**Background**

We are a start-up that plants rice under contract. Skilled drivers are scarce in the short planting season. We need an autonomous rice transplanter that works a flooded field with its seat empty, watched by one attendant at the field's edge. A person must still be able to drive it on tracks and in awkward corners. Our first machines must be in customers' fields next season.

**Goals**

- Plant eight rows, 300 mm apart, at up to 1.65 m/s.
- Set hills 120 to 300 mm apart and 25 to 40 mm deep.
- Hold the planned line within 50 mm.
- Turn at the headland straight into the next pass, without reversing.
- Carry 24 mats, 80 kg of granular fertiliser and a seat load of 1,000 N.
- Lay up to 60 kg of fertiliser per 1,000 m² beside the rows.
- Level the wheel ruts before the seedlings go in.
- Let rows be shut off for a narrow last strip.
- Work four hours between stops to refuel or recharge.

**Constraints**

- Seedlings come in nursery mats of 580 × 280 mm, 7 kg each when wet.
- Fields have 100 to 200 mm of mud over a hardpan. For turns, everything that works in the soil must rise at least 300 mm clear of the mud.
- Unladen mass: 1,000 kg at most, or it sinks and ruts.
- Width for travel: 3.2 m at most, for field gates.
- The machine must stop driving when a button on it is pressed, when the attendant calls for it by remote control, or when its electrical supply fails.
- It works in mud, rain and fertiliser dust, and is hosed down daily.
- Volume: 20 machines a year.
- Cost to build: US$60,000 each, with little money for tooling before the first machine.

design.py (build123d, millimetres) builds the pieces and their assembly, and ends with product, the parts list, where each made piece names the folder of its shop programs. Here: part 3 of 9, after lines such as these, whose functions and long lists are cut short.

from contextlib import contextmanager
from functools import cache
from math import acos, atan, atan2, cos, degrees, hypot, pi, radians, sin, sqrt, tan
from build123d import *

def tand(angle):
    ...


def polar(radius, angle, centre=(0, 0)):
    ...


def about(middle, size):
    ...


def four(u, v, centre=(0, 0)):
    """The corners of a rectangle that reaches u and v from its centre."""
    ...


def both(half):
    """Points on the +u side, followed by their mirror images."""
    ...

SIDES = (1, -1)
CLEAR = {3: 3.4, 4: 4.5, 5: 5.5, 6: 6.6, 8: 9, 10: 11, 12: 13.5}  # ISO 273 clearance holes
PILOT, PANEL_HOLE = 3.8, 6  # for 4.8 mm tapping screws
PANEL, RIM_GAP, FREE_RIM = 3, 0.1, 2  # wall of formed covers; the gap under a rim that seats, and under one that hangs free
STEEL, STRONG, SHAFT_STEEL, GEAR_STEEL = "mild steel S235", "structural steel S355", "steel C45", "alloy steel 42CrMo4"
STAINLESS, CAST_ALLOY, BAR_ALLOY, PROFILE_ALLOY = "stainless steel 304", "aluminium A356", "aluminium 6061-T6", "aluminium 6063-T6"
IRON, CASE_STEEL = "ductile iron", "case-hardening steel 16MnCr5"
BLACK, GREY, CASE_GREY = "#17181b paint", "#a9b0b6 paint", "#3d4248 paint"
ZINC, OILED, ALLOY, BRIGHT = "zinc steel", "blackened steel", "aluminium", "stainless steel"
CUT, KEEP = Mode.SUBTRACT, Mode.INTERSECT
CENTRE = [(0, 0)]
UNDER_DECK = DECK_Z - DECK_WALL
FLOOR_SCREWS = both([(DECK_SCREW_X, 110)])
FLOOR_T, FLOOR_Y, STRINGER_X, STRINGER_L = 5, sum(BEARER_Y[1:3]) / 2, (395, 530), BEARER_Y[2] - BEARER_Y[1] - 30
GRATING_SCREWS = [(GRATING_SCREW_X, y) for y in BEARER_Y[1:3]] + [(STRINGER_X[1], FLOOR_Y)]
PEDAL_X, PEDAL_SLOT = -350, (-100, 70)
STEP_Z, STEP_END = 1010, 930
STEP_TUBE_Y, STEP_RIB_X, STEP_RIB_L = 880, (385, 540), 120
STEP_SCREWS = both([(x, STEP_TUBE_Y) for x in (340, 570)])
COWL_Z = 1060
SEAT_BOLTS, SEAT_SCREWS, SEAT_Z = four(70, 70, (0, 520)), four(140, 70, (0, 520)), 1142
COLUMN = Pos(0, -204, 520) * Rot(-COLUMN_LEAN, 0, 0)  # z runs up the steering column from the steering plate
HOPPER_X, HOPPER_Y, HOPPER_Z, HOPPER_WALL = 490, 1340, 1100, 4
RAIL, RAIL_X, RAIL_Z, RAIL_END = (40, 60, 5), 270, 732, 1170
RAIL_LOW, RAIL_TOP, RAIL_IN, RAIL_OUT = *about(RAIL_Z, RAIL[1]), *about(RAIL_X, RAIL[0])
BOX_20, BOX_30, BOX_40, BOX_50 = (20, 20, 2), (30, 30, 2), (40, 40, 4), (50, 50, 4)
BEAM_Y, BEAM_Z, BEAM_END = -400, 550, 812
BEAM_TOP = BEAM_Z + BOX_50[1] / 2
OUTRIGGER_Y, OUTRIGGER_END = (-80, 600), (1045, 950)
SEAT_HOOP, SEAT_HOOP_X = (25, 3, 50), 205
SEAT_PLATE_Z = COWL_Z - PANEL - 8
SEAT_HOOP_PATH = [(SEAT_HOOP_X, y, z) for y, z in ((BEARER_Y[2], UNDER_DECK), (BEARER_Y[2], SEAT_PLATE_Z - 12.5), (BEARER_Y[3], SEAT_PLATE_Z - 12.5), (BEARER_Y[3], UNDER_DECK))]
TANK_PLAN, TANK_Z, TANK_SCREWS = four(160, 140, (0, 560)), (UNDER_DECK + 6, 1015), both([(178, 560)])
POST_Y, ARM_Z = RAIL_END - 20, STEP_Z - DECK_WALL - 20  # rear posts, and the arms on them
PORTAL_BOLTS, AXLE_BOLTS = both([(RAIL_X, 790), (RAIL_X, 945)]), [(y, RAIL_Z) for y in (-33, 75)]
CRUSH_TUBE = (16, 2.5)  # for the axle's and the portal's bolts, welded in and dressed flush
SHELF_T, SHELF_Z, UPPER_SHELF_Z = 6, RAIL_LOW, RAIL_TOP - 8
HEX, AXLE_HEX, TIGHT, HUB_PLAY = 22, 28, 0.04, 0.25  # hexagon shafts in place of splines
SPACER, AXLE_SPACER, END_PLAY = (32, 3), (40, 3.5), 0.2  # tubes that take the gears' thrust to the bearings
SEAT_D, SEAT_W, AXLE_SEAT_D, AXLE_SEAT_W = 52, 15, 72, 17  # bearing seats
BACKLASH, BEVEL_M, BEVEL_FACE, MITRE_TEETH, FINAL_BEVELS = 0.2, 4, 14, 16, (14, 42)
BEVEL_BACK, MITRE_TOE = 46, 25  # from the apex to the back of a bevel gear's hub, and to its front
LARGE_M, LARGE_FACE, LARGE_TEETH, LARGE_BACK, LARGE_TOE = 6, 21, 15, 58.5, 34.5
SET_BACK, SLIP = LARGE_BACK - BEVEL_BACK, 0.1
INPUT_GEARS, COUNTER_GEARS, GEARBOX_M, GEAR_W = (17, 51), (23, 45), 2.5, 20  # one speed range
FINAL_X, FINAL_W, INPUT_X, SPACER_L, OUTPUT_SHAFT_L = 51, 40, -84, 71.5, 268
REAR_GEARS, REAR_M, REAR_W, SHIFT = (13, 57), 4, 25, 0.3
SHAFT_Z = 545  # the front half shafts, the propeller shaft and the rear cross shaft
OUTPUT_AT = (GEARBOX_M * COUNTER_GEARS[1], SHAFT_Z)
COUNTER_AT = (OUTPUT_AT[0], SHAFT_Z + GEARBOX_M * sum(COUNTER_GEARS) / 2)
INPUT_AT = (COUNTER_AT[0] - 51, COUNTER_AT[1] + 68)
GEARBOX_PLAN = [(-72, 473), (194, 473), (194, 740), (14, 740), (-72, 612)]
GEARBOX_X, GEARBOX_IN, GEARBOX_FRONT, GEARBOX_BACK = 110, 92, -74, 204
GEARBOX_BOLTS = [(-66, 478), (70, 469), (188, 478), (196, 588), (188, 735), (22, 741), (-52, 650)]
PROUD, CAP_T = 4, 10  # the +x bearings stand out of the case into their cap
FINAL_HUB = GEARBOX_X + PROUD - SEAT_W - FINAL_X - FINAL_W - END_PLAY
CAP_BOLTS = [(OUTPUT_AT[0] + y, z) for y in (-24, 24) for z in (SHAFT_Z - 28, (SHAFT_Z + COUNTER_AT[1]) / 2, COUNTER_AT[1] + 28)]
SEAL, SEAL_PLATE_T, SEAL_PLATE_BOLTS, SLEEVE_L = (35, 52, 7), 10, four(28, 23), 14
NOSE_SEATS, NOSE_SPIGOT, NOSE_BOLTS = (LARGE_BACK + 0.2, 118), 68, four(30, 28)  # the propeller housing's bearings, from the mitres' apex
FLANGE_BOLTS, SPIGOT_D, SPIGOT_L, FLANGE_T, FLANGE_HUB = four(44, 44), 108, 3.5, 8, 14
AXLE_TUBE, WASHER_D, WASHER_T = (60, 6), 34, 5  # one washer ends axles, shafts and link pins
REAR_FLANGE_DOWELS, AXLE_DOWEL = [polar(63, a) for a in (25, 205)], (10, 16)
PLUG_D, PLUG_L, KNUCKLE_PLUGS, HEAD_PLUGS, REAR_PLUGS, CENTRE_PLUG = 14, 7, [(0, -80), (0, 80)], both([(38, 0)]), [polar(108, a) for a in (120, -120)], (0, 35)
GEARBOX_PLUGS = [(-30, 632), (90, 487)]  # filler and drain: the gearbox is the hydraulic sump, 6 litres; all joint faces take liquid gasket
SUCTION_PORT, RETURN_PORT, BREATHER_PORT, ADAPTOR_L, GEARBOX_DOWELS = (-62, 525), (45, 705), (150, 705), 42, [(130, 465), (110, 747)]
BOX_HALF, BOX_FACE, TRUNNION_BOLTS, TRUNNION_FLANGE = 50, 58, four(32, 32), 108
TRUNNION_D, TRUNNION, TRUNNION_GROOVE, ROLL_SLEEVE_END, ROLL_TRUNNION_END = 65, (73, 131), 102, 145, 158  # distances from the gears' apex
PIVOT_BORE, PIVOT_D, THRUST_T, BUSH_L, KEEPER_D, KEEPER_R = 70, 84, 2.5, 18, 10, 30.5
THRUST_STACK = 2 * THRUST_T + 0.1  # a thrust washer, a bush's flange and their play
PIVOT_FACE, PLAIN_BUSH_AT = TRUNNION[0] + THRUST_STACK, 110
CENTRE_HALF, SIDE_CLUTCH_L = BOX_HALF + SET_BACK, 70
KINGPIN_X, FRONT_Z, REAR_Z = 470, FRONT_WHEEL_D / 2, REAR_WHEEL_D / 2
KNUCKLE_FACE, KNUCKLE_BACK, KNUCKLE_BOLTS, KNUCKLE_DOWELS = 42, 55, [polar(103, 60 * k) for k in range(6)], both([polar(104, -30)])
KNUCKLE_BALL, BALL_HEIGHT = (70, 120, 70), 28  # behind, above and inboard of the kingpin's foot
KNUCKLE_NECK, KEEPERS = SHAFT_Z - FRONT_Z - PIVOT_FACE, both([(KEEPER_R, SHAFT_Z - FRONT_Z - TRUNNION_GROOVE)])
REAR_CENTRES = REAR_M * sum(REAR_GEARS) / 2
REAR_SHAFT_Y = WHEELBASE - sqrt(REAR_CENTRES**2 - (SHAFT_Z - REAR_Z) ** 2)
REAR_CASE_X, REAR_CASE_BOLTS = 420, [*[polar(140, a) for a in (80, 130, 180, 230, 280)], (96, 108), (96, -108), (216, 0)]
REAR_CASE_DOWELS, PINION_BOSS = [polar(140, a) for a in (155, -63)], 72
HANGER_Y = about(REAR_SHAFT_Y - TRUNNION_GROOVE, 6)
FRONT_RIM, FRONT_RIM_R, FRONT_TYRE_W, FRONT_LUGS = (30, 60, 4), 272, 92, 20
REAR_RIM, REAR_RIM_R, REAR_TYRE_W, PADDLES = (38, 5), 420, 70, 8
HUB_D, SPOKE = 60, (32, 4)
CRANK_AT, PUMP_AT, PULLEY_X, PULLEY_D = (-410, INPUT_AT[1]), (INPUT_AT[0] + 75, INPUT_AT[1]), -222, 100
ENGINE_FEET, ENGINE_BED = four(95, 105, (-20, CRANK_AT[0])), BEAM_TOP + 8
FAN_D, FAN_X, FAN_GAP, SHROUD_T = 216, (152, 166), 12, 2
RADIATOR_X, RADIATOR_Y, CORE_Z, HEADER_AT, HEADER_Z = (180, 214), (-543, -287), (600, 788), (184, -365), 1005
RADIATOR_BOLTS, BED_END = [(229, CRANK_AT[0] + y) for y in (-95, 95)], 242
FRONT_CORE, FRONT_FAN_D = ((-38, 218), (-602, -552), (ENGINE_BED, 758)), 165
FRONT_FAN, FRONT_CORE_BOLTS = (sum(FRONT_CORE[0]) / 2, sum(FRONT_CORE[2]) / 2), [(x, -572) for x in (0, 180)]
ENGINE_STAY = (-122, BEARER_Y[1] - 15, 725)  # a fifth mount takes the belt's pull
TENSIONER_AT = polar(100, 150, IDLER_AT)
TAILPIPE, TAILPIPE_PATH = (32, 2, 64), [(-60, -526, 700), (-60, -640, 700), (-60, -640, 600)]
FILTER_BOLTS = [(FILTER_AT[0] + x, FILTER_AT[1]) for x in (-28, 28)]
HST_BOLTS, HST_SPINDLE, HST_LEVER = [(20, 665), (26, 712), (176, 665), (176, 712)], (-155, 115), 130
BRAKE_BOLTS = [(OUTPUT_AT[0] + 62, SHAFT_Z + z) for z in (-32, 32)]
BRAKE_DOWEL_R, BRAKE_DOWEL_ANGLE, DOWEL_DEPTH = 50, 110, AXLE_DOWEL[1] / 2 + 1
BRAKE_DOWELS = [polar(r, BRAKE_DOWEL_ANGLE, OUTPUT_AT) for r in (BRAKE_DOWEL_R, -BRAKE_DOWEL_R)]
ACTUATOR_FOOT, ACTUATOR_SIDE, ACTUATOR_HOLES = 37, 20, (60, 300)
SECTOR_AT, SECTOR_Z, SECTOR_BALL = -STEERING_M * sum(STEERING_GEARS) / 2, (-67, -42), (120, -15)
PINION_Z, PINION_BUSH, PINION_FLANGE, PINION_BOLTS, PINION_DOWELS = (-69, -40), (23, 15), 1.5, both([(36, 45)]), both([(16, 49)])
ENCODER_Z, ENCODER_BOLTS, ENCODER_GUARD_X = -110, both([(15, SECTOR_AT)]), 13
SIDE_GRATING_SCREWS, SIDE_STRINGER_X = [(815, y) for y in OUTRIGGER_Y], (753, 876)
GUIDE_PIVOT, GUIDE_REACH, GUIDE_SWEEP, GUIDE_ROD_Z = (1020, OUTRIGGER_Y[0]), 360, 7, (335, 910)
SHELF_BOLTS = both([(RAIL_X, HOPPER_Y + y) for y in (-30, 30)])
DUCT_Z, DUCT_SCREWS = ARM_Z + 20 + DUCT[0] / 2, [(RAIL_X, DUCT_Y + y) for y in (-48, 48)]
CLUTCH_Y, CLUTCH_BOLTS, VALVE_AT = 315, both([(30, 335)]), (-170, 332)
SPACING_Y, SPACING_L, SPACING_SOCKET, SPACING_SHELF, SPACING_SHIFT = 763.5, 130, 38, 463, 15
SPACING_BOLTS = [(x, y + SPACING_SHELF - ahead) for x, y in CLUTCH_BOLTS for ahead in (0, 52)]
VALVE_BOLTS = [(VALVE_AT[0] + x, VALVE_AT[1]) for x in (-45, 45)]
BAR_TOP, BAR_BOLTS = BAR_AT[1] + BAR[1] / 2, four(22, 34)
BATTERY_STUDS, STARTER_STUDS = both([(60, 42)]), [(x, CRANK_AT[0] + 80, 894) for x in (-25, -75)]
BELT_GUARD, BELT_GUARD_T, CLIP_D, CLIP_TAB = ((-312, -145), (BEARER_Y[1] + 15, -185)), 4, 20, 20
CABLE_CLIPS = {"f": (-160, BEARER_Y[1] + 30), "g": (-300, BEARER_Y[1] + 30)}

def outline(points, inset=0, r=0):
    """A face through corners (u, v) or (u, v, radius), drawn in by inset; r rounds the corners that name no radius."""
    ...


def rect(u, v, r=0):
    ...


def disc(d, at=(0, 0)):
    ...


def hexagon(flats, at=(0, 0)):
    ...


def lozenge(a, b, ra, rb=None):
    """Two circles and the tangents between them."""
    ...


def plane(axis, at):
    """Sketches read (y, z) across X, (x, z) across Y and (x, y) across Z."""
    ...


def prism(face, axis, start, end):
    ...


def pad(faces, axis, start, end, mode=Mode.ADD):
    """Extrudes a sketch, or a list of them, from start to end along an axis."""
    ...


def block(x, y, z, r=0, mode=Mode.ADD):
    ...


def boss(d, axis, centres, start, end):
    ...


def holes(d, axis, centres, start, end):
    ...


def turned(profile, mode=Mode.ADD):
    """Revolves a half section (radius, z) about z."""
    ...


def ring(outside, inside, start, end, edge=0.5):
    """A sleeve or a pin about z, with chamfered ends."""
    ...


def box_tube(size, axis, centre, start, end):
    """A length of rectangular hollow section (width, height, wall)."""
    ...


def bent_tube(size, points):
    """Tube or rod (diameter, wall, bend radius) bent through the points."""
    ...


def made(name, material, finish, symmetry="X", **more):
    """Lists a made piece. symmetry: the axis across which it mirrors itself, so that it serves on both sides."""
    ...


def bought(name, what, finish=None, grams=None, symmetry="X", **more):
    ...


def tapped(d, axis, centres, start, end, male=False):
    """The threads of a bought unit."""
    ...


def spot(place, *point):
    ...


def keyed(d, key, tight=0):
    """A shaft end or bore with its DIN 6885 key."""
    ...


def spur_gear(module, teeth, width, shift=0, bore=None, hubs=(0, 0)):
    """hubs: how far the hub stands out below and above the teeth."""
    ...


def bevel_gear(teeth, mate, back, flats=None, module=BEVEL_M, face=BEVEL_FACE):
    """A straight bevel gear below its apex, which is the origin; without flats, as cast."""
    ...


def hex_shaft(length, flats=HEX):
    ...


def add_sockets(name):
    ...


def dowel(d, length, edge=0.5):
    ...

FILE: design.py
@made("Floor plate", STRONG, BLACK)
def make_floor_plate():
    """Takes a standing rider off the deck; its fingers run out under the gratings."""
    fingers = [rect(about(0, 2 * reach), about(FLOOR_Y + y, 40), 8) for y, reach in ((-170, 545), (0, 595), (170, 595))]
    with BuildPart() as plate:
        pad([rect(about(0, 2 * STRINGER_X[0] + 30), about(FLOOR_Y, STRINGER_L - 1), 8), *fingers], "Z", UNDER_DECK - FLOOR_T, UNDER_DECK)
        bay = outline(both([(378, -300), (378, -195), (140, -195), (140, -35)]), r=20)
        pad([bay, rect(about(PEDAL_X, 18), PEDAL_SLOT, 8.5)], "Z", 0, UNDER_DECK, CUT)
        holes(PANEL_HOLE, "Z", both(GRATING_SCREWS[2:]), 0, UNDER_DECK)
        holes(5, "Z", FLOOR_SCREWS, 0, UNDER_DECK)
    return plate.part


@made("Step rib", STEEL, BLACK)
def make_step_rib():
    with BuildPart() as rib:
        box_tube(BOX_30, "Y", (0, -15), 0, STEP_RIB_L)
    return rib.part


@made("Rack beam", STRONG, BLACK)
def make_rack_beam():
    with BuildPart() as beam:
        box_tube(BOX_50, "X", (BEAM_Y, BEAM_Z), -BEAM_END, BEAM_END)
        holes(5, "Y", both([(ENCODER_GUARD_X, BEAM_Z)]), -500, BEAM_Y)
    return beam.part


@made("Beam hanger", STEEL, BLACK)
def make_beam_hanger():
    """Two carry the rack beam, and two more end the rear axle's rocking."""
    with BuildPart() as hanger:
        box_tube(BOX_40, "Z", (RAIL_X, BEAM_Y), BEAM_TOP, RAIL_LOW)
    return hanger.part


@made("Engine bed", STRONG, BLACK)
def make_engine_bed():
    with BuildPart() as bed:
        block((-150, BED_END), about(CRANK_AT[0], 260), (BEAM_TOP, ENGINE_BED), 20)
        block(about(FRONT_FAN[0], 230), (FRONT_CORE[1][0] + 10, CRANK_AT[0]), (BEAM_TOP, ENGINE_BED), 20)
        holes(CLEAR[8], "Z", FRONT_CORE_BOLTS, BEAM_TOP, ENGINE_BED)
        block((FAN_X[0] - FAN_GAP, RADIATOR_X[0] + 1), about(CRANK_AT[0], 96), (BEAM_TOP, ENGINE_BED), 5, CUT)  # room for fan and shroud
        holes(8, "Z", ENGINE_FEET + RADIATOR_BOLTS, BEAM_TOP, ENGINE_BED)
        holes(44, "Z", [spot(COLUMN, 0, SECTOR_AT, 31)[:2]], BEAM_TOP, ENGINE_BED)  # to the sector shaft's bolt
    return bed.part


@made("Engine lug", STRONG, BLACK)
def make_engine_lug():
    """One takes the engine's fifth mount in its upper hole, one the belt tensioner in its lower."""
    with BuildPart() as lug:
        block((-30, 30), (TENSIONER_AT[1] - RAIL_Z - 22, 0), (0, 8), 4)
        holes(CLEAR[8], "Z", [(0, ENGINE_STAY[2] - RAIL_TOP)], 0, 8)
        holes(CLEAR[10], "Z", [(0, TENSIONER_AT[1] - RAIL_Z)], 0, 8)
    return lug.part


@made("Belt guard", STEEL, BLACK)
def make_belt_guard():
    with BuildPart() as guard:
        block(*BELT_GUARD, (RAIL_TOP, RAIL_TOP + BELT_GUARD_T), 6)
        holes(5, "Z", [(x, y + CLIP_TAB) for x, y in CABLE_CLIPS.values()], RAIL_TOP, UNDER_DECK)
    return guard.part


@bought("Cable clip", "rubber-lined steel P-clip DIN 3016, 20 x 12", ZINC, 14)
def make_cable_clip():
    r = CLIP_D / 2 + 2
    with BuildPart() as clip:
        pad([disc(2 * r, (0, r)), rect((0, CLIP_TAB + 7), (0, 2))], "X", -6, 6)
        holes(CLIP_D, "X", [(0, r)], -6, 6)
        holes(CLEAR[5], "Z", [(0, CLIP_TAB)], 0, 2)
    return clip.part


@made("Front outrigger", STRONG, GREY, "Y")
def make_front_outrigger():
    with BuildPart() as arm:
        box_tube(BOX_40, "X", (OUTRIGGER_Y[0], RAIL_LOW - 20), RAIL_IN, OUTRIGGER_END[0])
        holes(10.2, "Z", [GUIDE_PIVOT], 0, RAIL_LOW)
        holes(6, "Z", SIDE_GRATING_SCREWS, RAIL_LOW - 20, RAIL_LOW)
    return arm.part


@made("Rear outrigger", STRONG, GREY, "Y")
def make_rear_outrigger():
    with BuildPart() as arm:
        box_tube(BOX_40, "X", (OUTRIGGER_Y[1], RAIL_LOW - 20), RAIL_IN, OUTRIGGER_END[1])
        holes(6, "Z", SIDE_GRATING_SCREWS, RAIL_LOW - 20, RAIL_LOW)
    return arm.part


@made("Seat hoop", STEEL, BLACK)
def make_seat_hoop():
    with BuildPart() as hoop:
        bent_tube(SEAT_HOOP, SEAT_HOOP_PATH)
    return hoop.part


@made("Seat plate", STRONG, BLACK)
def make_seat_plate():
    with BuildPart() as plate:
        block((-220, 220), (430, 610), (SEAT_PLATE_Z, COWL_Z - PANEL), 12)
        holes(8, "Z", SEAT_BOLTS, 0, COWL_Z)
    return plate.part


@made("Tank floor", STEEL, BLACK)
def make_tank_floor():
    with BuildPart() as floor:
        pad(outline(both([(180, 390), (180, 520), (220, 535), (220, 585), (180, 600), (180, 730)]), r=8) - rect((-115, 115), (470, 650), 30), "Z", UNDER_DECK, TANK_Z[0])
        holes(6, "Z", TANK_SCREWS, 0, TANK_Z[0])
    return floor.part


@made("Rear post", STRONG, BLACK)
def make_rear_post():
    with BuildPart() as post:
        box_tube(BOX_40, "Z", (RAIL_X, POST_Y), RAIL_TOP, ARM_Z - 20)
        holes(CRUSH_TUBE[0] + 0.2, "Y", PORTAL_BOLTS[:2], 0, RAIL_END)
    return post.part


@made("Post stay", STEEL, BLACK)
def make_post_stay():
    with BuildPart() as stay:
        box_tube(BOX_30, "Y", (0, 0), -115, 115)
        pad(outline(both([(85, -15), (115, 15)])), "X", -15, 15, KEEP)
    return stay.part


@made("Hopper arm", STRONG, BLACK)
def make_hopper_arm():
    with BuildPart() as arm:
        box_tube(BOX_40, "Y", (RAIL_X, ARM_Z), STEP_TUBE_Y + 15, HOPPER_Y + 60)
        holes(CLEAR[8], "Z", SHELF_BOLTS[:2], 0, STEP_Z)
        holes(5, "Z", DUCT_SCREWS, ARM_Z, STEP_Z)
    return arm.part


@made("Step tube", STEEL, BLACK)
def make_step_tube():
    with BuildPart() as tube:
        box_tube(BOX_30, "X", (STEP_TUBE_Y, ARM_Z + 5), -620, 620)
        holes(PILOT, "Z", STEP_SCREWS, ARM_Z + 5, STEP_Z)
    return tube.part

@made("Axle hanger", STRONG, BLACK)
def make_axle_hanger():
    with BuildPart() as plate:
        pad(outline(both([(55, 485, 40), (RAIL_IN, 690), (RAIL_IN, UPPER_SHELF_Z - SHELF_T)])), "Y", *HANGER_Y)
        pad([disc(PIVOT_D + 0.4, (0, SHAFT_Z)), disc(40, (0, COUNTER_AT[1])), *[disc(30, p) for p in both([(110, 722)])]], "Y", *HANGER_Y, CUT)
    return plate.part


@made("Hanger beam", STRONG, BLACK)
def make_hanger_beam():
    """Takes the rear axle's thrust from the ribs out to the rails: 100 MPa at 4 kN."""
    with BuildPart() as tube:
        box_tube(BOX_40, "X", (HANGER_Y[0] - 20, RAIL_LOW - 20), -RAIL_OUT, RAIL_OUT)
    return tube.part


@made("Hanger rib", STRONG, BLACK)
def make_hanger_rib():
    y, top = HANGER_Y[0], RAIL_LOW - 40
    with BuildPart() as rib:
        pad(outline([(y, SHAFT_Z - 35), (y, top), (y - 40, top), (y - 40, SHAFT_Z - 10, 10), (y - 12, SHAFT_Z - 35, 10)]), "X", PIVOT_D / 2, PIVOT_D / 2 + 10)
    return rib.part


def pivot_sleeve(end):
    with BuildPart() as sleeve:
        ring(PIVOT_D, PIVOT_BORE, PIVOT_FACE, end, 0.6)
        holes(8, "Y", [(0, TRUNNION_GROOVE)], 0, 50)
    return sleeve.part


@made("Pivot sleeve", STRONG, BLACK)
def make_pivot_sleeve():
    return pivot_sleeve(TRUNNION[1])


@made("Bearing sleeve", STRONG, BLACK)
def make_bearing_sleeve():
    with BuildPart() as sleeve:
        turned([(30, 0), (30, 34), (26.5, 34), (26, 33.5), (26, 34 - SEAT_W), (23, 34 - SEAT_W), (23, SEAT_W), (26, SEAT_W), (26, 0.5), (26.5, 0)])
    return sleeve.part


@made("Lower shelf", STEEL, BLACK)
def make_lower_shelf():
    with BuildPart() as shelf:
        pad(rect((-RAIL_X, RAIL_X), (214, 370)), "Z", SHELF_Z - SHELF_T, SHELF_Z)
        holes(6, "Z", [(HST_SPINDLE[0] + x, HST_SPINDLE[1] + HST_LEVER - ACTUATOR_SIDE) for x in ACTUATOR_HOLES] + VALVE_BOLTS, 0, SHELF_Z)
        holes(CLEAR[6], "Z", sorted({*CLUTCH_BOLTS, *FILTER_BOLTS, *[(x, y - SPACING_SHELF) for x, y in SPACING_BOLTS]}), 0, SHELF_Z)
    return shelf.part


@made("Steering plate", STRONG, BLACK)
def make_steering_plate():
    with BuildPart() as plate:
        pad(outline(both([(128, -173), (128, -112, 15), (55, 60, 14)])) - disc(60.4, (0, SECTOR_AT)) - disc(34), "Z", -8, 0)
        holes(CLEAR[12], "Z", PINION_BOLTS, -8, 0)
        holes(6, "Z", PINION_DOWELS, -8, 0)
        holes(CLEAR[8], "Z", four(23, 23), -8, 0)
    return plate.part


# ======== Bearings, gears and shafts

def outer_ring(d, width, race):
    with BuildPart() as outer:
        pad(disc(d) - disc(race + 0.2), "Z", 0, width)
        holes(race + 6.2, "Z", CENTRE, *about(width / 2, 6.2))
    return outer.part


def inner_ring(flats, width, race, balls=False):
    """A hub on a hexagon shaft; a bearing's row of balls is drawn as a rib."""
    with BuildPart() as inner:
        pad(disc(race) - hexagon(flats - TIGHT), "Z", 0, width)
        if balls:
            pad(disc(race + 6) - disc(race), "Z", *about(width / 2, 6))
    return inner.part


BEARING = "ball bearing of size 6205, metric hexagon bore 22 x 52 x 15, flush inner ring for a tight or a sliding fit as drawn, mud seals"
TAPER_BEARING = "sealed tapered roller bearing 25 x 52 x 15"
AXLE_BEARING = "ball bearing of size 6207, metric hexagon bore 28 x 72 x 17, flush inner ring, mud seals"


@bought("Bearing outer ring", BEARING, "steel", 85)
def make_bearing_outer_ring():
    return outer_ring(SEAT_D, SEAT_W, 35)


@bought("Bearing inner ring", BEARING, "steel", 55)
def make_bearing_inner_ring():
    return inner_ring(HEX, SEAT_W, 35, balls=True)


@bought("Slip bearing inner ring", BEARING, "steel", 55)
def make_slip_bearing_inner_ring():
    return inner_ring(HEX + TIGHT + SLIP, SEAT_W, 35, balls=True)


@bought("Taper bearing outer ring", TAPER_BEARING, "steel", 60)
def make_taper_bearing_outer_ring():
    return outer_ring(SEAT_D, SEAT_W, 35)


@bought("Taper bearing inner ring", TAPER_BEARING, "steel", 100)
def make_taper_bearing_inner_ring():
    with BuildPart() as cone:
        add(inner_ring(HEX - 1, SEAT_W, 35, balls=True))
        holes(25, "Z", CENTRE, 0, SEAT_W)
    return cone.part


@bought("Axle bearing outer ring", AXLE_BEARING, "steel", 190)
def make_axle_bearing_outer_ring():
    return outer_ring(AXLE_SEAT_D, AXLE_SEAT_W, 47)


@bought("Axle bearing inner ring", AXLE_BEARING, "steel", 130)
def make_axle_bearing_inner_ring():
    return inner_ring(AXLE_HEX, AXLE_SEAT_W, 47, balls=True)


@bought("Flanged bush", "wrapped bronze bush 65 x 70, flanged, with grease pockets", "bronze", 100, material="phosphor bronze")
def make_flanged_bush():
    bore, seat = TRUNNION_D / 2 + 0.05, PIVOT_BORE / 2 + TIGHT / 2
    with BuildPart() as bush:
        turned([(bore + 0.8, -THRUST_T), (38, -THRUST_T), (38, 0), (seat, 0), (seat, BUSH_L - 1), (seat - 0.5, BUSH_L), (bore, BUSH_L), (bore, 0.8 - THRUST_T)])
    return bush.part


@bought("Plain bush", "wrapped bronze bush 65 x 70, with grease pockets", "bronze", 80, material="phosphor bronze")
def make_plain_bush():
    with BuildPart() as bush:
        ring(PIVOT_BORE + TIGHT, TRUNNION_D + 0.1, 0, BUSH_L)
    return bush.part


@made("Thrust washer", STAINLESS, BRIGHT)
def make_thrust_washer():
    with BuildPart() as washer:
        pad(disc(PIVOT_D) - disc(TRUNNION_D + 0.2), "Z", 0, THRUST_T)
    return washer.part


@bought("Pivot seal", "O-ring 76 x 3", "black rubber", 2, material="rubber NBR")
def make_pivot_seal():
    """Lies round a bush's flange, squeezed between the housing and the thrust washer; grease pushes out under it."""
    with BuildPart() as seal:
        Torus(39.5, 1.5)
    return seal.part


@bought("Circlip", "circlip DIN 471, 65 x 2.5", OILED, 20, material="spring steel", flexible=True)
def make_circlip():
    with BuildPart() as clip:
        pad([disc(72, (0, -1.3)), rect((-11, 11), (25, 38.5), 3)], "Z", 0, 2.5)
        pad([disc(62), rect((-2, 2), (0, 40))], "Z", 0, 2.5, CUT)
        holes(3, "Z", both([(6, 34.8)]), 0, 2.5)
    return clip.part


@bought("Keeper pin", "ISO2338 10x80")
def make_keeper_pin():
    """Two lie across a knuckle in the kingpin's groove, 7 deep; they carry the wheel only when it hangs."""
    return dowel(KEEPER_D, 80)


@made("Mitre gear", GEAR_STEEL, "steel")
def make_mitre_gear():
    return bevel_gear(MITRE_TEETH, MITRE_TEETH, BEVEL_BACK, HEX)


@made("Sliding mitre gear", GEAR_STEEL, "steel")
def make_sliding_mitre_gear():
    return bevel_gear(MITRE_TEETH, MITRE_TEETH, BEVEL_BACK, HEX + TIGHT + SLIP)


@made("Large mitre gear", GEAR_STEEL, "steel")
def make_large_mitre_gear():
    return bevel_gear(LARGE_TEETH, LARGE_TEETH, LARGE_BACK, HEX, LARGE_M, LARGE_FACE)


@made("Bevel pinion", GEAR_STEEL, "steel")
def make_bevel_pinion():
    return bevel_gear(*FINAL_BEVELS, 88.5, HEX)


@made("Bevel wheel", GEAR_STEEL, "steel")
def make_bevel_wheel():
    return bevel_gear(*FINAL_BEVELS[::-1], BEVEL_BACK, AXLE_HEX)


@made("Input pinion", GEAR_STEEL, "steel")
def make_input_pinion():
    return spur_gear(GEARBOX_M, INPUT_GEARS[0], GEAR_W, bore=keyed(18, 6, TIGHT / 2))


@made("Input wheel", GEAR_STEEL, "steel")
def make_input_wheel():
    return spur_gear(GEARBOX_M, INPUT_GEARS[1], GEAR_W, hubs=(GEARBOX_IN + INPUT_X - END_PLAY, -INPUT_X - GEAR_W - BEVEL_BACK - END_PLAY))


@made("Counter pinion", CASE_STEEL, "steel")
def make_counter_pinion():
    return spur_gear(GEARBOX_M, COUNTER_GEARS[0], FINAL_W, hubs=(FINAL_X + MITRE_TOE - SPACER_L, FINAL_HUB))


@made("Output wheel", CASE_STEEL, "steel")
def make_output_wheel():
    return spur_gear(GEARBOX_M, COUNTER_GEARS[1], FINAL_W, hubs=(FINAL_X + LARGE_TOE - SPACER_L, FINAL_HUB))


@made("Ring gear", CASE_STEEL, "steel")
def make_ring_gear():
    return spur_gear(GEARBOX_M, COUNTER_GEARS[1], FINAL_W, bore=disc(80 - TIGHT))


@made("Rear pinion", GEAR_STEEL, "steel")
def make_rear_pinion():
    return spur_gear(REAR_M, REAR_GEARS[0], REAR_W, SHIFT, hubs=(25 - SPIGOT_L - END_PLAY, 0))


def rear_gear_windows():
    return [disc(54, polar(66, 60 * k)) for k in range(6)]


@made("Rear gear", GEAR_STEEL, "steel")
def make_rear_gear():
    return spur_gear(REAR_M, REAR_GEARS[1], REAR_W, -SHIFT, [hexagon(AXLE_HEX - TIGHT), *rear_gear_windows()])


@made("Counter shaft", GEAR_STEEL, "steel")
def make_counter_shaft():
    return hex_shaft(GEARBOX_X + PROUD + GEARBOX_IN + SEAT_W - 2)


@made("Output shaft", GEAR_STEEL, ZINC)
def make_output_shaft():
    """One lies in the gearbox, and one carries each pair of rotary cases."""
    return hex_shaft(OUTPUT_SHAFT_L)


@made("Front half shaft", GEAR_STEEL, "steel")
def make_front_half_shaft():
    return hex_shaft(KINGPIN_X - 46)


@made("Kingpin shaft", GEAR_STEEL, "steel")
def make_kingpin_shaft():
    return hex_shaft(126)


@made("Propeller shaft", GEAR_STEEL, ZINC)
def make_propeller_shaft():
    return hex_shaft(round(REAR_SHAFT_Y - OUTPUT_AT[0]) - 52)


@made("Take-off shaft", SHAFT_STEEL, ZINC)
def make_take_off_shaft():
    return hex_shaft(SPACING_Y - SPACING_L / 2 + SPACING_SOCKET - CLUTCH_Y - 5.5)


@made("Rear cross shaft", GEAR_STEEL, "steel")
def make_rear_cross_shaft():
    return hex_shaft(2 * CENTRE_HALF + SIDE_CLUTCH_L - 5)


@made("Rear half shaft", GEAR_STEEL, "steel")
def make_rear_half_shaft():
    return hex_shaft(REAR_CASE_X + PINION_BOSS - CENTRE_HALF - (SIDE_CLUTCH_L + 5) / 2)


SIDE_CLUTCH = "enclosed spring-applied tooth clutch 500 N m, released by 12 V 3 A, own bearings, hexagon sockets, drawn engaged"


@bought("Side clutch", SIDE_CLUTCH, "#6d7278 paint", 3700)
def make_side_clutch():
    """Past 20 degrees of lock the controller frees the inner rear wheel; without current both wheels are driven and braked."""
    end, recess = SIDE_CLUTCH_L, SIDE_CLUTCH_L - 4
    with BuildPart() as clutch:
        turned([(22.1, -SPIGOT_L), (53.4, -SPIGOT_L), (53.95, 0.6 - SPIGOT_L), (53.95, 0), (72, 0), (72, end), (SPIGOT_D / 2, end), (SPIGOT_D / 2, recess), (22.1, recess)])
        holes(CLEAR[12], "Z", FLANGE_BOLTS, 0, end)
        # The spigots centre the housing; the dowels take only its torque, in radial slots
        with BuildSketch(Plane.XY, Plane.XY.offset(end)):
            for x, y in REAR_FLANGE_DOWELS:
                with Locations((-y, x)):
                    SlotOverall(AXLE_DOWEL[0] + 2, AXLE_DOWEL[0], rotation=degrees(atan2(x, -y)))
        extrude(amount=AXLE_DOWEL[1] / 2 + 1, both=True, mode=CUT)
        add_sockets("Side clutch")
    return clutch.part


@bought("Side clutch rotor", SIDE_CLUTCH, "steel", 600)
def make_side_clutch_rotor():
    return inner_ring(HEX, SIDE_CLUTCH_L - 0.5, 44)


@made("Long spacer", STEEL, "steel")
def make_long_spacer():
    return round_tube(SPACER, SPACER_L)


@made("Output spacer", STEEL, "steel")
def make_output_spacer():
    return round_tube(SPACER, GEARBOX_X - SEAT_W - LARGE_BACK - END_PLAY)


@made("Axle spacer", STEEL, "steel")
def make_axle_spacer():
    return round_tube(AXLE_SPACER, 45 - END_PLAY)


@made("Axle collar", STEEL, "steel")
def make_axle_collar():
    return round_tube(AXLE_SPACER, 8 - END_PLAY)


@made("Axle washer", STRONG, ZINC)
def make_axle_washer():
    with BuildPart() as washer:
        pad(disc(WASHER_D) - disc(CLEAR[10]), "Z", 0, WASHER_T)
    return washer.part


@made("Wheel axle", GEAR_STEEL, ZINC)
def make_wheel_axle():
    """From the wheel's outer face inward, with the hole for the hub's pin."""
    with BuildPart() as axle:
        pad(hexagon(AXLE_HEX), "Z", -200, 0)
        holes(8, "Y", [(0, -62)], -20, 20)
        holes(10, "Z", CENTRE, -200, -176)
    return axle.part


@bought("Differential", "limited-slip bevel differential, two 22 mm hexagon sockets", "steel", 3200)
def make_differential():
    with BuildPart() as cage:
        turned([(0, -80), (24, -80), (24, -60), (43, -40), (43, FINAL_X), (40, FINAL_X), (40, FINAL_X + FINAL_W), (0, FINAL_X + FINAL_W)])
        for s in SIDES:
            pad(hexagon(HEX + HUB_PLAY), "Z", s * 19.7, s * GEARBOX_X, CUT)
    return cage.part


# ======== Cases: sand cast, drafted from their parting

def tapered(sketch, start, end, grow=0, mode=Mode.ADD, axis="Z", draft=2):
    """A cast wall: sketch(extra) is its outline grown by extra, which shrinks by the draft on the way from start to end."""
    loft([plane(axis, start) * sketch(grow), plane(axis, end) * sketch(grow - abs(end - start) * tand(draft))], ruled=True, mode=mode)


def round_about(centre=(0, 0)):
    return lambda radius: disc(2 * radius, centre)


def gearbox_outline(extra):
    return outline(GEARBOX_PLAN, -extra, 30)


def gearbox_flange(extra):
    return (gearbox_outline(extra) & rect((GEARBOX_FRONT + 10 - extra, 300), (400, 800))).face()


def gearbox_casting(stock=0):
    with BuildPart() as case:
        tapered(gearbox_outline, -GEARBOX_IN - stock, GEARBOX_X + stock, stock * tand(1.2), axis="X", draft=1.2)
        tapered(gearbox_flange, -GEARBOX_IN - stock, 14 - GEARBOX_IN, 15, axis="X")
        pad(outline([(-GEARBOX_IN, 505), (40, 510), (40, 665), (-GEARBOX_IN, 670)]), "Y", 185, GEARBOX_BACK)
        tapered(lambda extra: outline(four(6, 50, (GEARBOX_FRONT + 6, 550)), -extra, 3), -GEARBOX_IN - stock, GEARBOX_X, 5.8, axis="X", draft=1.2)
        if stock:
            pad(outline([(-GEARBOX_IN, 190), (39, 190), (39, GEARBOX_BACK + 1.5), (-GEARBOX_IN, GEARBOX_BACK + 4.5)]), "Z", 511, 664)
        tapered(gearbox_outline, -GEARBOX_IN - stock, GEARBOX_IN + 2, stock * tand(1.2) - 7, CUT, "X", 1.2)
    return case.part


def gearbox_side_bores(side, shafts, depth):
    """The seats in one side of the gearbox, cut from outside."""
    face, inside = side * GEARBOX_X, side * (GEARBOX_IN - 1)
    holes(SEAT_D, "X", shafts, face, face - side * depth)
    holes(46, "X", shafts, face, inside)
    holes(SPIGOT_D, "X", [(0, SHAFT_Z)], face, face - side * 4)
    holes(46, "X", [(0, SHAFT_Z)], face, inside)
    holes(8, "X", four(44, 44, (0, SHAFT_Z)), face, inside)


@made("Gearbox case", CAST_ALLOY, ALLOY)
def make_gearbox_case():
    with BuildPart() as case:
        add(gearbox_casting())
        gearbox_side_bores(1, [OUTPUT_AT, COUNTER_AT], SEAT_W - PROUD)
        holes(8, "X", CAP_BOLTS, GEARBOX_X - 13.5, GEARBOX_X)
        block((-GEARBOX_X, GEARBOX_X + 1), (GEARBOX_FRONT, GEARBOX_BACK), (0, 1000), mode=KEEP)
        holes(NOSE_SPIGOT, "Y", [(0, SHAFT_Z)], GEARBOX_BACK, 170)
        holes(SEAT_D, "Y", [(0, COUNTER_AT[1])], GEARBOX_BACK, GEARBOX_BACK - SEAT_W)
        holes(46, "Y", [(0, COUNTER_AT[1])], GEARBOX_BACK, 170)
        holes(8, "Y", [(x, SHAFT_Z + z) for x, z in NOSE_BOLTS], GEARBOX_BACK, 170)
        holes(8, "Y", [(x, COUNTER_AT[1] + z) for x, z in SEAL_PLATE_BOLTS], GEARBOX_BACK, GEARBOX_BACK - 13.5)
        holes(6, "X", GEARBOX_BOLTS + GEARBOX_DOWELS, -GEARBOX_IN, 14 - GEARBOX_IN)
        holes(16, "Y", [SUCTION_PORT], GEARBOX_BACK, 170)
        holes(16, "X", [RETURN_PORT], 0, GEARBOX_X)
        holes(PLUG_D, "X", [BREATHER_PORT], 0, GEARBOX_X)
    return case.part


@made("Gearbox cover", BAR_ALLOY, ALLOY)
def make_gearbox_cover():
    with BuildPart() as cover:
        pad(gearbox_flange(15), "X", -GEARBOX_X, -GEARBOX_IN)
        gearbox_side_bores(-1, [OUTPUT_AT], SEAT_W)
        holes(SEAT_D, "X", [COUNTER_AT], -GEARBOX_IN, -GEARBOX_IN - SEAT_W)
        holes(40, "X", [COUNTER_AT], -GEARBOX_IN, -GEARBOX_IN - SEAT_W - 0.5)
        holes(50, "X", [INPUT_AT], -GEARBOX_X, 0)
        holes(CLEAR[6], "X", GEARBOX_BOLTS, -GEARBOX_X, 0)
        holes(6, "X", GEARBOX_DOWELS, -GEARBOX_X, 0)
        holes(8, "X", HST_BOLTS + BRAKE_BOLTS, -GEARBOX_X, 0)
        holes(AXLE_DOWEL[0], "X", BRAKE_DOWELS, -GEARBOX_X, DOWEL_DEPTH - GEARBOX_X)
        holes(PLUG_D, "X", GEARBOX_PLUGS, -GEARBOX_X, 0)
    return cover.part


@made("Bearing cap", BAR_ALLOY, ALLOY)
def make_bearing_cap():
    """Shuts the two seats in the gearbox's side, and holds their outer rings."""
    with BuildPart() as cap:
        add(bearing_cap_blank())
        holes(SEAT_D + 0.2, "X", [OUTPUT_AT, COUNTER_AT], GEARBOX_X, GEARBOX_X + PROUD)
        holes(44, "X", [OUTPUT_AT, COUNTER_AT], GEARBOX_X, GEARBOX_X + PROUD + 1.5)
        holes(CLEAR[8], "X", CAP_BOLTS, GEARBOX_X, GEARBOX_X + CAP_T)
    return cap.part


def bearing_cap_blank():
    return prism(rect(about(OUTPUT_AT[0], 68), (SHAFT_Z - 38, COUNTER_AT[1] + 38), 10), "X", GEARBOX_X, GEARBOX_X + CAP_T)


@made("Propeller housing", SHAFT_STEEL, ZINC)
def make_propeller_housing():
    """Carries the rear drive's mitre on two bearings, the first against its back, and the oil seal; z runs rearward from the apex."""
    (near, far), r, face, seat = NOSE_SEATS, NOSE_SPIGOT / 2 - 0.02, GEARBOX_BACK - OUTPUT_AT[0], SEAT_D / 2
    end = far + SEAT_W + SEAL[2] + 3
    with BuildPart() as housing:
        turned([(r - 0.6, near), (r, near + 0.6), (r, face), (49.5, face), (49.5, face + FLANGE_T), (30.5, face + FLANGE_T), (30.5, end - 1), (29.5, end), (seat + 0.5, end), (seat, end - 0.5),
                (seat, far), (22, far), (22, near + SEAT_W), (seat, near + SEAT_W), (seat, near + 0.5), (seat + 0.5, near)])
        holes(CLEAR[8], "Z", NOSE_BOLTS, face, end)
    return housing.part


@made("Seal plate", BAR_ALLOY, ALLOY)
def make_seal_plate():
    """Holds the take-off's bearing in, and carries its oil seal."""
    with BuildPart() as plate:
        add(seal_plate_blank())
        holes(SEAL[1], "Z", CENTRE, 2, SEAL_PLATE_T)
        holes(46, "Z", CENTRE, 0, SEAL_PLATE_T)
        holes(CLEAR[8], "Z", SEAL_PLATE_BOLTS, 0, SEAL_PLATE_T)
    return plate.part


def seal_plate_blank():
    return prism(outline(SEAL_PLATE_BOLTS, -10, 1), "Z", 0, SEAL_PLATE_T)


@bought("Shaft seal", "radial shaft seal DIN 3760 AS 35 x 52 x 7", "black rubber", 14, material="rubber NBR")
def make_shaft_seal():
    """Open toward the oil, which is -z; its oil lip and its dust lip are drawn into the sleeve that they press on."""
    r, rim, width = SEAL[0] / 2 - 0.2, SEAL[1] / 2 + 0.1, SEAL[2]
    with BuildPart() as seal:
        turned([(rim, 0), (rim, width), (r, width), (r + 1.2, width - 2), (r, 1.5), (r + 1, 0.5), (r + 2.8, 0.5), (r + 2.8, width - 2), (rim - 1.6, width - 2), (rim - 1.6, 0)])
    return seal.part


@made("Seal sleeve", "stainless steel 420", BRIGHT)
def make_seal_sleeve():
    """A round, ground track for a seal; anaerobic sealant bonds it to the hexagon and shuts the gap."""
    with BuildPart() as sleeve:
        ring(SEAL[0], 0, 0, SLEEVE_L, 1)
        pad(hexagon(HEX + SLIP), "Z", 0, SLEEVE_L, CUT)
    return sleeve.part


def pinion_chamber():
    return prism(disc(104), "X", -LARGE_BACK - 2, LARGE_BACK + 2)


def bevel_box_casting(closed, stock=0, more=0):
    """The shell round a mitre pair: z is the cross shaft; closed, it has a floor in place of its second mouth.
    more: how much further its faces stand from the apex, for large mitres, whose pinion has a cored chamber."""
    top, bottom = BOX_HALF + more + stock, -46 if closed else -BOX_HALF - more - stock
    with BuildPart() as case:
        tapered(lambda extra: outline(four(62 + more, 62), -extra, 20), top, bottom, stock * tand(1.2), draft=1.2)
        tapered(round_about(), top, -38 if closed else bottom, 52.4 + stock * tand(1.2), CUT, draft=1.2)
        if more:
            add(pinion_chamber(), mode=CUT)
    return case.part


def bevel_box_side(z, more=0):
    """How far the drafted side of the shell stands from the cross shaft at z."""
    return 62 - (BOX_HALF + more - z) * tand(1.2)


def bevel_box(closed, trunnions, top=False, more=0):
    half, face = BOX_HALF + more, BOX_FACE + more
    with BuildPart() as case:
        add(bevel_box_casting(closed, more=more))
        for s in (1,) if closed else SIDES:
            holes(SPIGOT_D, "Z", CENTRE, s * half, s * (half - 4))
            holes(12 if more else 8, "Z", FLANGE_BOLTS, s * half, s * (half - (22 if more else 18)))
            if more:
                holes(AXLE_DOWEL[0], "Z", [(x, s * y) for x, y in REAR_FLANGE_DOWELS], *about(s * half, AXLE_DOWEL[1] + 2))
        for s in trunnions:
            block(sorted((s * face, s * 90)), (-70, 70), (-70, 70), mode=CUT)
            holes(72, "X", CENTRE, 0, s * face)
            holes(8, "X", TRUNNION_BOLTS, 0, s * face)
        if top:
            block((-70, 70), (-70, -BOX_FACE), (-70, 70), mode=CUT)
            holes(8, "Y", [(y, x) for x, y in BAR_BOLTS], -70, 0)
    return case.part


@made("Kingpin head", IRON, CASE_GREY)
def make_kingpin_head():
    with BuildPart() as head:
        add(bevel_box(True, (1,)))
        holes(PLUG_D, "Z", HEAD_PLUGS, -BOX_HALF, 0)
    return head.part


@made("Rear centre case", IRON, CASE_GREY)
def make_rear_centre_case():
    with BuildPart() as case:
        add(bevel_box(False, SIDES, more=SET_BACK))
        holes(PLUG_D, "Y", [CENTRE_PLUG], 0, 70)
        holes(PLUG_D, "Y", CENTRE, -70, 0)
    return case.part


def trunnion(end, groove, floor):
    """A hollow pivot with a bearing seat at each end, and a groove (from, to) down to the radius floor."""
    r, root, (a, b), start = TRUNNION_D / 2, TRUNNION[0], groove, BEVEL_BACK + 0.5
    with BuildPart() as pivot:
        turned([(35.4, start), (35.95, start + 0.6), (35.95, BOX_FACE), (TRUNNION_FLANGE / 2, BOX_FACE), (TRUNNION_FLANGE / 2, BOX_FACE + FLANGE_T), (34.5, BOX_FACE + FLANGE_T), (34.5, root), (r, root),
                (r, a), (floor, a), (floor, b), (r, b), (r, end - 1), (r - 1, end), (26.5, end), (26, end - 0.5), (26, end - SEAT_W), (20, end - SEAT_W),
                (20, start + SEAT_W), (26, start + SEAT_W), (26, start + 0.5), (26.5, start)])
        holes(CLEAR[8], "Z", TRUNNION_BOLTS, 0, end)
        block(about(0, 2 * BOX_HALF - 1), about(0, 2 * TRUNNION_FLANGE), (0, end), mode=KEEP)  # clears the axle flanges
    return pivot.part


@made("Trunnion", SHAFT_STEEL, ZINC)
def make_trunnion():
    """Kingpin and rock pivot alike; its groove spreads the grease, and takes a knuckle's keeper pins."""
    return trunnion(TRUNNION[1], about(TRUNNION_GROOVE, KEEPER_D + 0.6), KEEPER_R - KEEPER_D / 2 - 0.2)


@made("Roll trunnion", SHAFT_STEEL, ZINC)
def make_roll_trunnion():
    """The planter is towed by the circlip in its groove, through a thrust washer and a bush's flange."""
    groove = ROLL_SLEEVE_END + THRUST_STACK
    return trunnion(ROLL_TRUNNION_END, (groove, groove + 2.65), 31)


def axle_flange(hub, t=FLANGE_T, bolt=8):
    with BuildPart() as flange:
        seat = SEAT_W - SPIGOT_L
        back = [(72, t), (36, t), (36, FLANGE_HUB)] if t < FLANGE_HUB else [(72, t)]
        pilot = [(23.8, FLANGE_HUB), (23.8, 19), (23.2, 19.6), (22, 19.6)] if hub else [(22, FLANGE_HUB)]
        turned([(53.4, -SPIGOT_L), (53.95, 0.6 - SPIGOT_L), (53.95, 0), (72, 0), *back, *pilot, (22, seat), (26, seat), (26, 0.5 - SPIGOT_L), (26.5, -SPIGOT_L)])
        holes(CLEAR[bolt], "Z", FLANGE_BOLTS, 0, t)
        if not hub:
            block((BOX_FACE - 1, 80), (-80, 80), (-10, 20), mode=CUT)  # clears the tool bar
    return flange.part


@made("Axle flange", STRONG, BLACK)
def make_axle_flange():
    return axle_flange(True)


@made("Rear axle flange", STRONG, BLACK)
def make_rear_axle_flange():
    with BuildPart() as flange:
        add(axle_flange(True, FLANGE_HUB, 12))
        holes(AXLE_DOWEL[0], "Z", REAR_FLANGE_DOWELS, 0, FLANGE_HUB)
    return flange.part


def round_tube(size, length, start=0):
    with BuildPart() as tube:
        pad(disc(size[0]) - disc(size[0] - 2 * size[1]) if size[1] else disc(size[0]), "Z", start, start + length)
    return tube.part


@made("Front axle tube", STRONG, BLACK)
def make_front_axle_tube():
    return round_tube(AXLE_TUBE, KINGPIN_X - BOX_HALF - GEARBOX_X - 2 * FLANGE_HUB)


@made("Rear axle tube", STRONG, BLACK)
def make_rear_axle_tube():
    return round_tube(AXLE_TUBE, REAR_CASE_X - CENTRE_HALF - SIDE_CLUTCH_L - 2 * FLANGE_HUB)


@made("Axle bracket", STRONG, BLACK)
def make_axle_bracket():
    with BuildPart() as bracket:
        pad(outline([(48, SHAFT_Z - 48, 40), (95, RAIL_LOW, 40), (95, RAIL_TOP - 8, 8), (-52, RAIL_TOP - 8, 8), (-52, SHAFT_Z - 48, 40)]) - disc(AXLE_TUBE[0] + 0.4, (0, SHAFT_Z)), "X", RAIL_OUT, RAIL_OUT + 10)
        holes(CLEAR[10], "X", AXLE_BOLTS, 0, 400)
    return bracket.part


def knuckle_casting(side, stock=0):
    """z runs outward along the wheel's axle and y up the kingpin; the steering arm lies behind the neck and points inward."""
    face, neck = KNUCKLE_FACE + stock, KNUCKLE_NECK
    with BuildPart() as case:
        tapered(round_about(), face, -22, 98 + stock * tand(2))
        tapered(round_about(), face, KNUCKLE_FACE - 12, 112 + stock * tand(2))
        tapered(lambda extra: outline([(-45, -45, 40), (45, -45, 40), (45, neck + 4, 6), (-45, neck + 4, 6)], -extra), face, -KNUCKLE_BACK - stock, 2 + stock * tand(1.2), draft=1.2)
        tapered(lambda extra: outline(four(26, 17, (side * (KNUCKLE_BALL[0] - 7), KNUCKLE_BALL[1] - BALL_HEIGHT - 12)), -extra, 6), face, -KNUCKLE_BALL[2] - 17, stock * tand(1.2), draft=1.2)
        tapered(round_about(), face, -15, 91 + stock * tand(2), CUT)
        tapered(lambda extra: lozenge((0, 0), (0, 52), 37 + extra), -15, -36, 0, CUT)
    return case.part


def knuckle(side):
    seat = KNUCKLE_BALL[1] - BALL_HEIGHT
    with BuildPart() as case:
        add(knuckle_casting(side))
        block((-60, 60), (KNUCKLE_NECK, 200), (-70, 70), mode=CUT)
        pad(rect(sorted((side * 50, side * 120)), (-100, -30), 9), "Y", seat, 200, CUT)
        holes(PIVOT_BORE, "Y", CENTRE, 60, KNUCKLE_NECK)
        holes(16, "Y", [(side * KNUCKLE_BALL[0], -KNUCKLE_BALL[2])], seat - 32, seat)
        holes(AXLE_SEAT_D, "Z", CENTRE, -KNUCKLE_BACK, AXLE_SEAT_W - KNUCKLE_BACK)
        holes(62, "Z", CENTRE, -KNUCKLE_BACK, 0)
        holes(8, "Z", [(0, KEEPERS[0][1])], -KNUCKLE_BACK, 0)
        holes(KEEPER_D, "Z", KEEPERS, -KNUCKLE_BACK, KNUCKLE_FACE)
        holes(8, "Z", KNUCKLE_BOLTS, KNUCKLE_FACE - 16, KNUCKLE_FACE)
        holes(6, "Z", KNUCKLE_DOWELS, 0, KNUCKLE_FACE)
    return case.part


@made("Left knuckle", IRON, CASE_GREY)
def make_left_knuckle():
    return knuckle(1)


@made("Right knuckle", IRON, CASE_GREY)
def make_right_knuckle():
    return knuckle(-1)


def knuckle_cover_casting(stock=0):
    with BuildPart() as cover:
        tapered(round_about(), -stock, 10, 112)
        tapered(round_about(), 10, 22 + stock, 58, draft=40)
    return cover.part


@made("Knuckle cover", IRON, CASE_GREY)
def make_knuckle_cover():
    with BuildPart() as cover:
        add(knuckle_cover_casting())
        holes(AXLE_SEAT_D, "Z", CENTRE, 22 - AXLE_SEAT_W, 22)
        holes(62, "Z", CENTRE, 0, 22)
        holes(CLEAR[8], "Z", KNUCKLE_BOLTS, 0, 22)
        holes(6, "Z", KNUCKLE_DOWELS, 0, 22)
        holes(PLUG_D, "Z", KNUCKLE_PLUGS, 0, 22)
    return cover.part


def rear_case_outline(extra):
    return lozenge((0, 0), (REAR_CENTRES, 0), 122 + extra, 58 + extra)


def rear_plate_casting(stock=0):
    with BuildPart() as plate:
        tapered(rear_case_outline, 20 + stock, 10, 27)
        tapered(lambda extra: rect(about(REAR_CENTRES, 48 + 2 * extra), about(0, 48 + 2 * extra), extra), 10, -stock, 50)
        tapered(round_about(), 10, -stock, 46)
    return plate.part


@made("Rear case plate", IRON, CASE_GREY)
def make_rear_case_plate():
    with BuildPart() as plate:
        add(rear_plate_casting())
        holes(SPIGOT_D, "Z", [(REAR_CENTRES, 0)], 0, 4)
        holes(AXLE_SEAT_D, "Z", CENTRE, 0, AXLE_SEAT_W)
        holes(62, "Z", [(0, 0), (REAR_CENTRES, 0)], 0, 20)
        holes(8, "Z", REAR_CASE_BOLTS, 0, 20)
        holes(12, "Z", [(REAR_CENTRES + x, y) for x, y in FLANGE_BOLTS], 0, 20)
        holes(AXLE_DOWEL[0], "Z", [(REAR_CENTRES + x, -y) for x, y in REAR_FLANGE_DOWELS], 0, AXLE_DOWEL[1] / 2 + 1)
        holes(6, "Z", REAR_CASE_DOWELS, 0, 20)
    return plate.part


def rear_case_casting(stock=0):
    with BuildPart() as case:
        tapered(rear_case_outline, 20 - stock, 30, 27)
        tapered(rear_case_outline, 30, 62, 6)
        tapered(round_about(), 62, 112 + stock, 60, draft=16)
        tapered(round_about((REAR_CENTRES, 0)), 62, PINION_BOSS, 34)
        tapered(rear_case_outline, 20 - stock, 55, stock * tand(2), CUT)
    return case.part


@made("Rear gear case", IRON, CASE_GREY)
def make_rear_gear_case():
    with BuildPart() as case:
        add(rear_case_casting())
        holes(AXLE_SEAT_D, "Z", CENTRE, 112 - AXLE_SEAT_W, 112)
        holes(62, "Z", CENTRE, 0, 112)
        holes(SEAT_D, "Z", [(REAR_CENTRES, 0)], PINION_BOSS - SEAT_W, PINION_BOSS)
        holes(46, "Z", [(REAR_CENTRES, 0)], 0, PINION_BOSS)
        holes(CLEAR[8], "Z", REAR_CASE_BOLTS, 0, 30)
        holes(6, "Z", REAR_CASE_DOWELS, 0, 30)
        holes(PLUG_D, "Z", REAR_PLUGS, 30, 112)
    return case.part


# ======== Wheels: rolled rims, welded spokes, rubber moulded on

@made("Wheel hub", STRONG, BLACK)
def make_wheel_hub():
    with BuildPart() as hub:
        ring(HUB_D, 0, -80, 0, 1)
        pad(hexagon(AXLE_HEX + HUB_PLAY), "Z", -80, 0, CUT)
        holes(8, "Y", [(0, -62)], -40, 40)
    return hub.part


@bought("Hub pin", "ISO2338 8x60")
def make_hub_pin():
    with BuildPart() as pin:
        ring(8, 0, 0, 60)
    return pin.part


@made("Front spoke", STRONG, BLACK)
def make_front_spoke():
    return round_tube(SPOKE, FRONT_RIM_R - (FRONT_RIM[0] + HUB_D) / 2 - 0.5, HUB_D / 2)


@made("Rear spoke", STRONG, BLACK)
def make_rear_spoke():
    return round_tube(SPOKE, REAR_RIM_R - (REAR_RIM[0] + HUB_D) / 2 - 0.3, HUB_D / 2)


def rim_section(front, hollow):
    if front:
        corners = four(FRONT_RIM[0] / 2, FRONT_RIM[1] / 2, (FRONT_RIM_R, 0))
        faces = [outline(corners, wall, 1.5 * FRONT_RIM[2]) for wall in (0, FRONT_RIM[2])]
    else:
        faces = [disc(REAR_RIM[0] - 2 * wall, (REAR_RIM_R, 0)) for wall in (0, REAR_RIM[1])]
    return Plane.XZ * (faces[0] - faces[1] if hollow else faces[0])


def rim(front, hollow=True):
    with BuildPart() as hoop:
        revolve(rim_section(front, hollow), Axis.Z)
    return hoop.part


@made("Front rim", STEEL, BLACK)
def make_front_rim():
    return rim(True)


@made("Rear rim", STEEL, BLACK)
def make_rear_rim():
    return rim(False)

def lugs(profile, count, start, end, turn=0):
    pad([Rot(0, 0, turn + 360 * k / count) * outline(profile) for k in range(count)], "Z", start, end)


def tyre_form(front):
    """The mould's cavity, which takes the rim as well."""
    with BuildPart() as tyre:
        if front:
            half, tread = FRONT_TYRE_W / 2, FRONT_RIM_R + 33
            turned([(FRONT_RIM_R - 8, 6 - half), (tread - 14, -half), (tread, 8 - half), (tread, half - 8), (tread - 14, half), (FRONT_RIM_R - 8, half - 6)])
            for s in SIDES:
                lugs([(tread - 16, -22), (FRONT_Z, -9), (FRONT_Z, 9), (tread - 16, 22)], FRONT_LUGS, 0, s * (half + 1), (1 - s) * 90 / FRONT_LUGS)
        else:
            half, tread = REAR_TYRE_W / 2, REAR_RIM_R + 34
            turned([(REAR_RIM_R - 3, 6 - half), (REAR_RIM_R + 8, -half), (tread, 12 - half), (tread, half - 12), (REAR_RIM_R + 8, half), (REAR_RIM_R - 3, half - 6)])
            lugs([(tread - 8, -22), (REAR_Z, -7), (REAR_Z, 7), (tread - 8, 22)], 3 * PADDLES, -12, 12)
            lugs([(REAR_RIM_R, -40), (REAR_Z - 6, -4), (REAR_Z - 6, 12), (REAR_RIM_R, -16)], PADDLES, -50, 50, 60 / PADDLES)
    return tyre.part


def tyre(front):
    with BuildPart() as rubber:
        add(tyre_form(front))
        add(rim(front, False), mode=CUT)
    return rubber.part


@made("Front tyre", "rubber NR", "black rubber")
def make_front_tyre():
    return tyre(True)


@made("Rear tyre", "rubber NR", "black rubber")
def make_rear_tyre():
    return tyre(False)


# ======== Engine, hydrostatic transmission and brake

ENGINE = "three-cylinder diesel engine 0.76 l, 16.6 kW at 3600 rpm, with starter and its relay, glow timer, 40 A alternator, electronic governor, fuel solenoid, oil and water switches, pusher fan, air cleaner and silencer"
HST = "hydrostatic unit 16 kW: servo axial-piston pump and hydraulic motor in one case, with charge and lift pump 120 bar, a cut-off valve 12 V 1.5 A that lets it spring to neutral, and a bypass opened by hand for towing"
BRAKE = "wet multi-disc brake 1000 N m, eight faces, with ball-ramp shaft, return springs and a switch that opens as the shaft turns"
TENSIONER = "belt tensioner with rubber torsion spring, 100 mm arm, 300 N, and ball-bearing idler 80 mm"
ACTUATOR = "electric linear actuator 12 V 3 A, 500 N, 80 mm stroke, self-locking, with potentiometer"


@bought("Engine", ENGINE, CASE_GREY, 66000, material="steel", threads=tapped(8, "Y", [ENGINE_STAY[::2]], ENGINE_STAY[1] - 25, ENGINE_STAY[1] - 39))
def make_engine():
    y, z = CRANK_AT
    with BuildPart() as engine:
        pad(outline([(y + u, v) for u, v in both([(55, 592), (80, 640), (80, 770), (55, 820), (55, 960), (68, 965), (68, 1030), (48, 1035), (42, 1085)])], r=3), "X", -148, 110)
        pad([rect(about(x, 44), about(y, 250), 8) for x in (-115, 75)], "Z", ENGINE_BED + 25, ENGINE_BED + 35)
        boss(76, "X", [(y + 80, 850)], -140, 20)  # starter
        boss(90, "X", [(y - 82, 880)], 0, 105)  # alternator
        boss(70, "X", [(y - 96, 700)], -90, 50)  # silencer
        boss(96, "X", [(y + 45, 1125)], -100, 90)  # air cleaner
        boss(50, "X", [CRANK_AT], 110, FAN_X[1])
        pad([lozenge(CRANK_AT, polar(FAN_D / 2 - 28, 60 * k + 30, CRANK_AT), 10, 28) for k in range(6)], "X", *FAN_X)  # fan
        holes(45.2, "X", [CRANK_AT], -148, -100)
        holes(CLEAR[8], "Z", ENGINE_FEET, 0, ENGINE_BED + 35)
        boss(50, "Y", [ENGINE_STAY[::2]], y + 70, ENGINE_STAY[1] - 25)
        holes(8, "Y", [ENGINE_STAY[::2]], ENGINE_STAY[1] - 39, ENGINE_STAY[1])
        holes(TAILPIPE[0] + 0.2, "Y", [TAILPIPE_PATH[0][::2]], TAILPIPE_PATH[1][1], TAILPIPE_PATH[0][1])
        for x, y, z in STARTER_STUDS:
            boss(18, "Z", [(x, y)], z - 12, z)
            boss(8, "Z", [(x, y)], z, z + 12)
        add_sockets("Engine")
    return engine.part


@made("Tailpipe", STEEL, BLACK)
def make_tailpipe():
    """Welded into the silencer; it leads the exhaust out of the engine bay, toward the ground."""
    with BuildPart() as pipe:
        bent_tube(TAILPIPE, TAILPIPE_PATH)
    return pipe.part


def pulley_rim(middle, d=PULLEY_D):
    """The half section of a pulley's rim, d across its floor; the two SPA grooves are drawn as one"""
    r = d / 2
    return [(r + 8, middle - 16), (r + 8, middle - 14), (r, middle - 12), (r, middle + 12), (r + 8, middle + 14), (r + 8, middle + 16)]


@bought("Flywheel", ENGINE, "steel", 11000)
def make_flywheel():
    with BuildPart() as wheel:
        turned([(0, 100.3), (22.5, 100.3), (22.5, 152), (108, 152), (108, 188), (25, 188), (25, -PULLEY_X - 16), *pulley_rim(-PULLEY_X), (0, 16 - PULLEY_X)])
    return wheel.part


@bought("Engine mount", "rubber bobbin mount 50 x 25, 70 Shore A, M8 stud and M8 socket", "black rubber", 105, threads=tapped(8, "Z", CENTRE, 0, -8, True) + tapped(8, "Z", CENTRE, 25, 12))
def make_engine_mount():
    with BuildPart() as mount:
        turned([(0, -8), (4, -8), (4, 0), (25, 0), (25, 25), (4, 25), (4, 12), (0, 12)])
    return mount.part
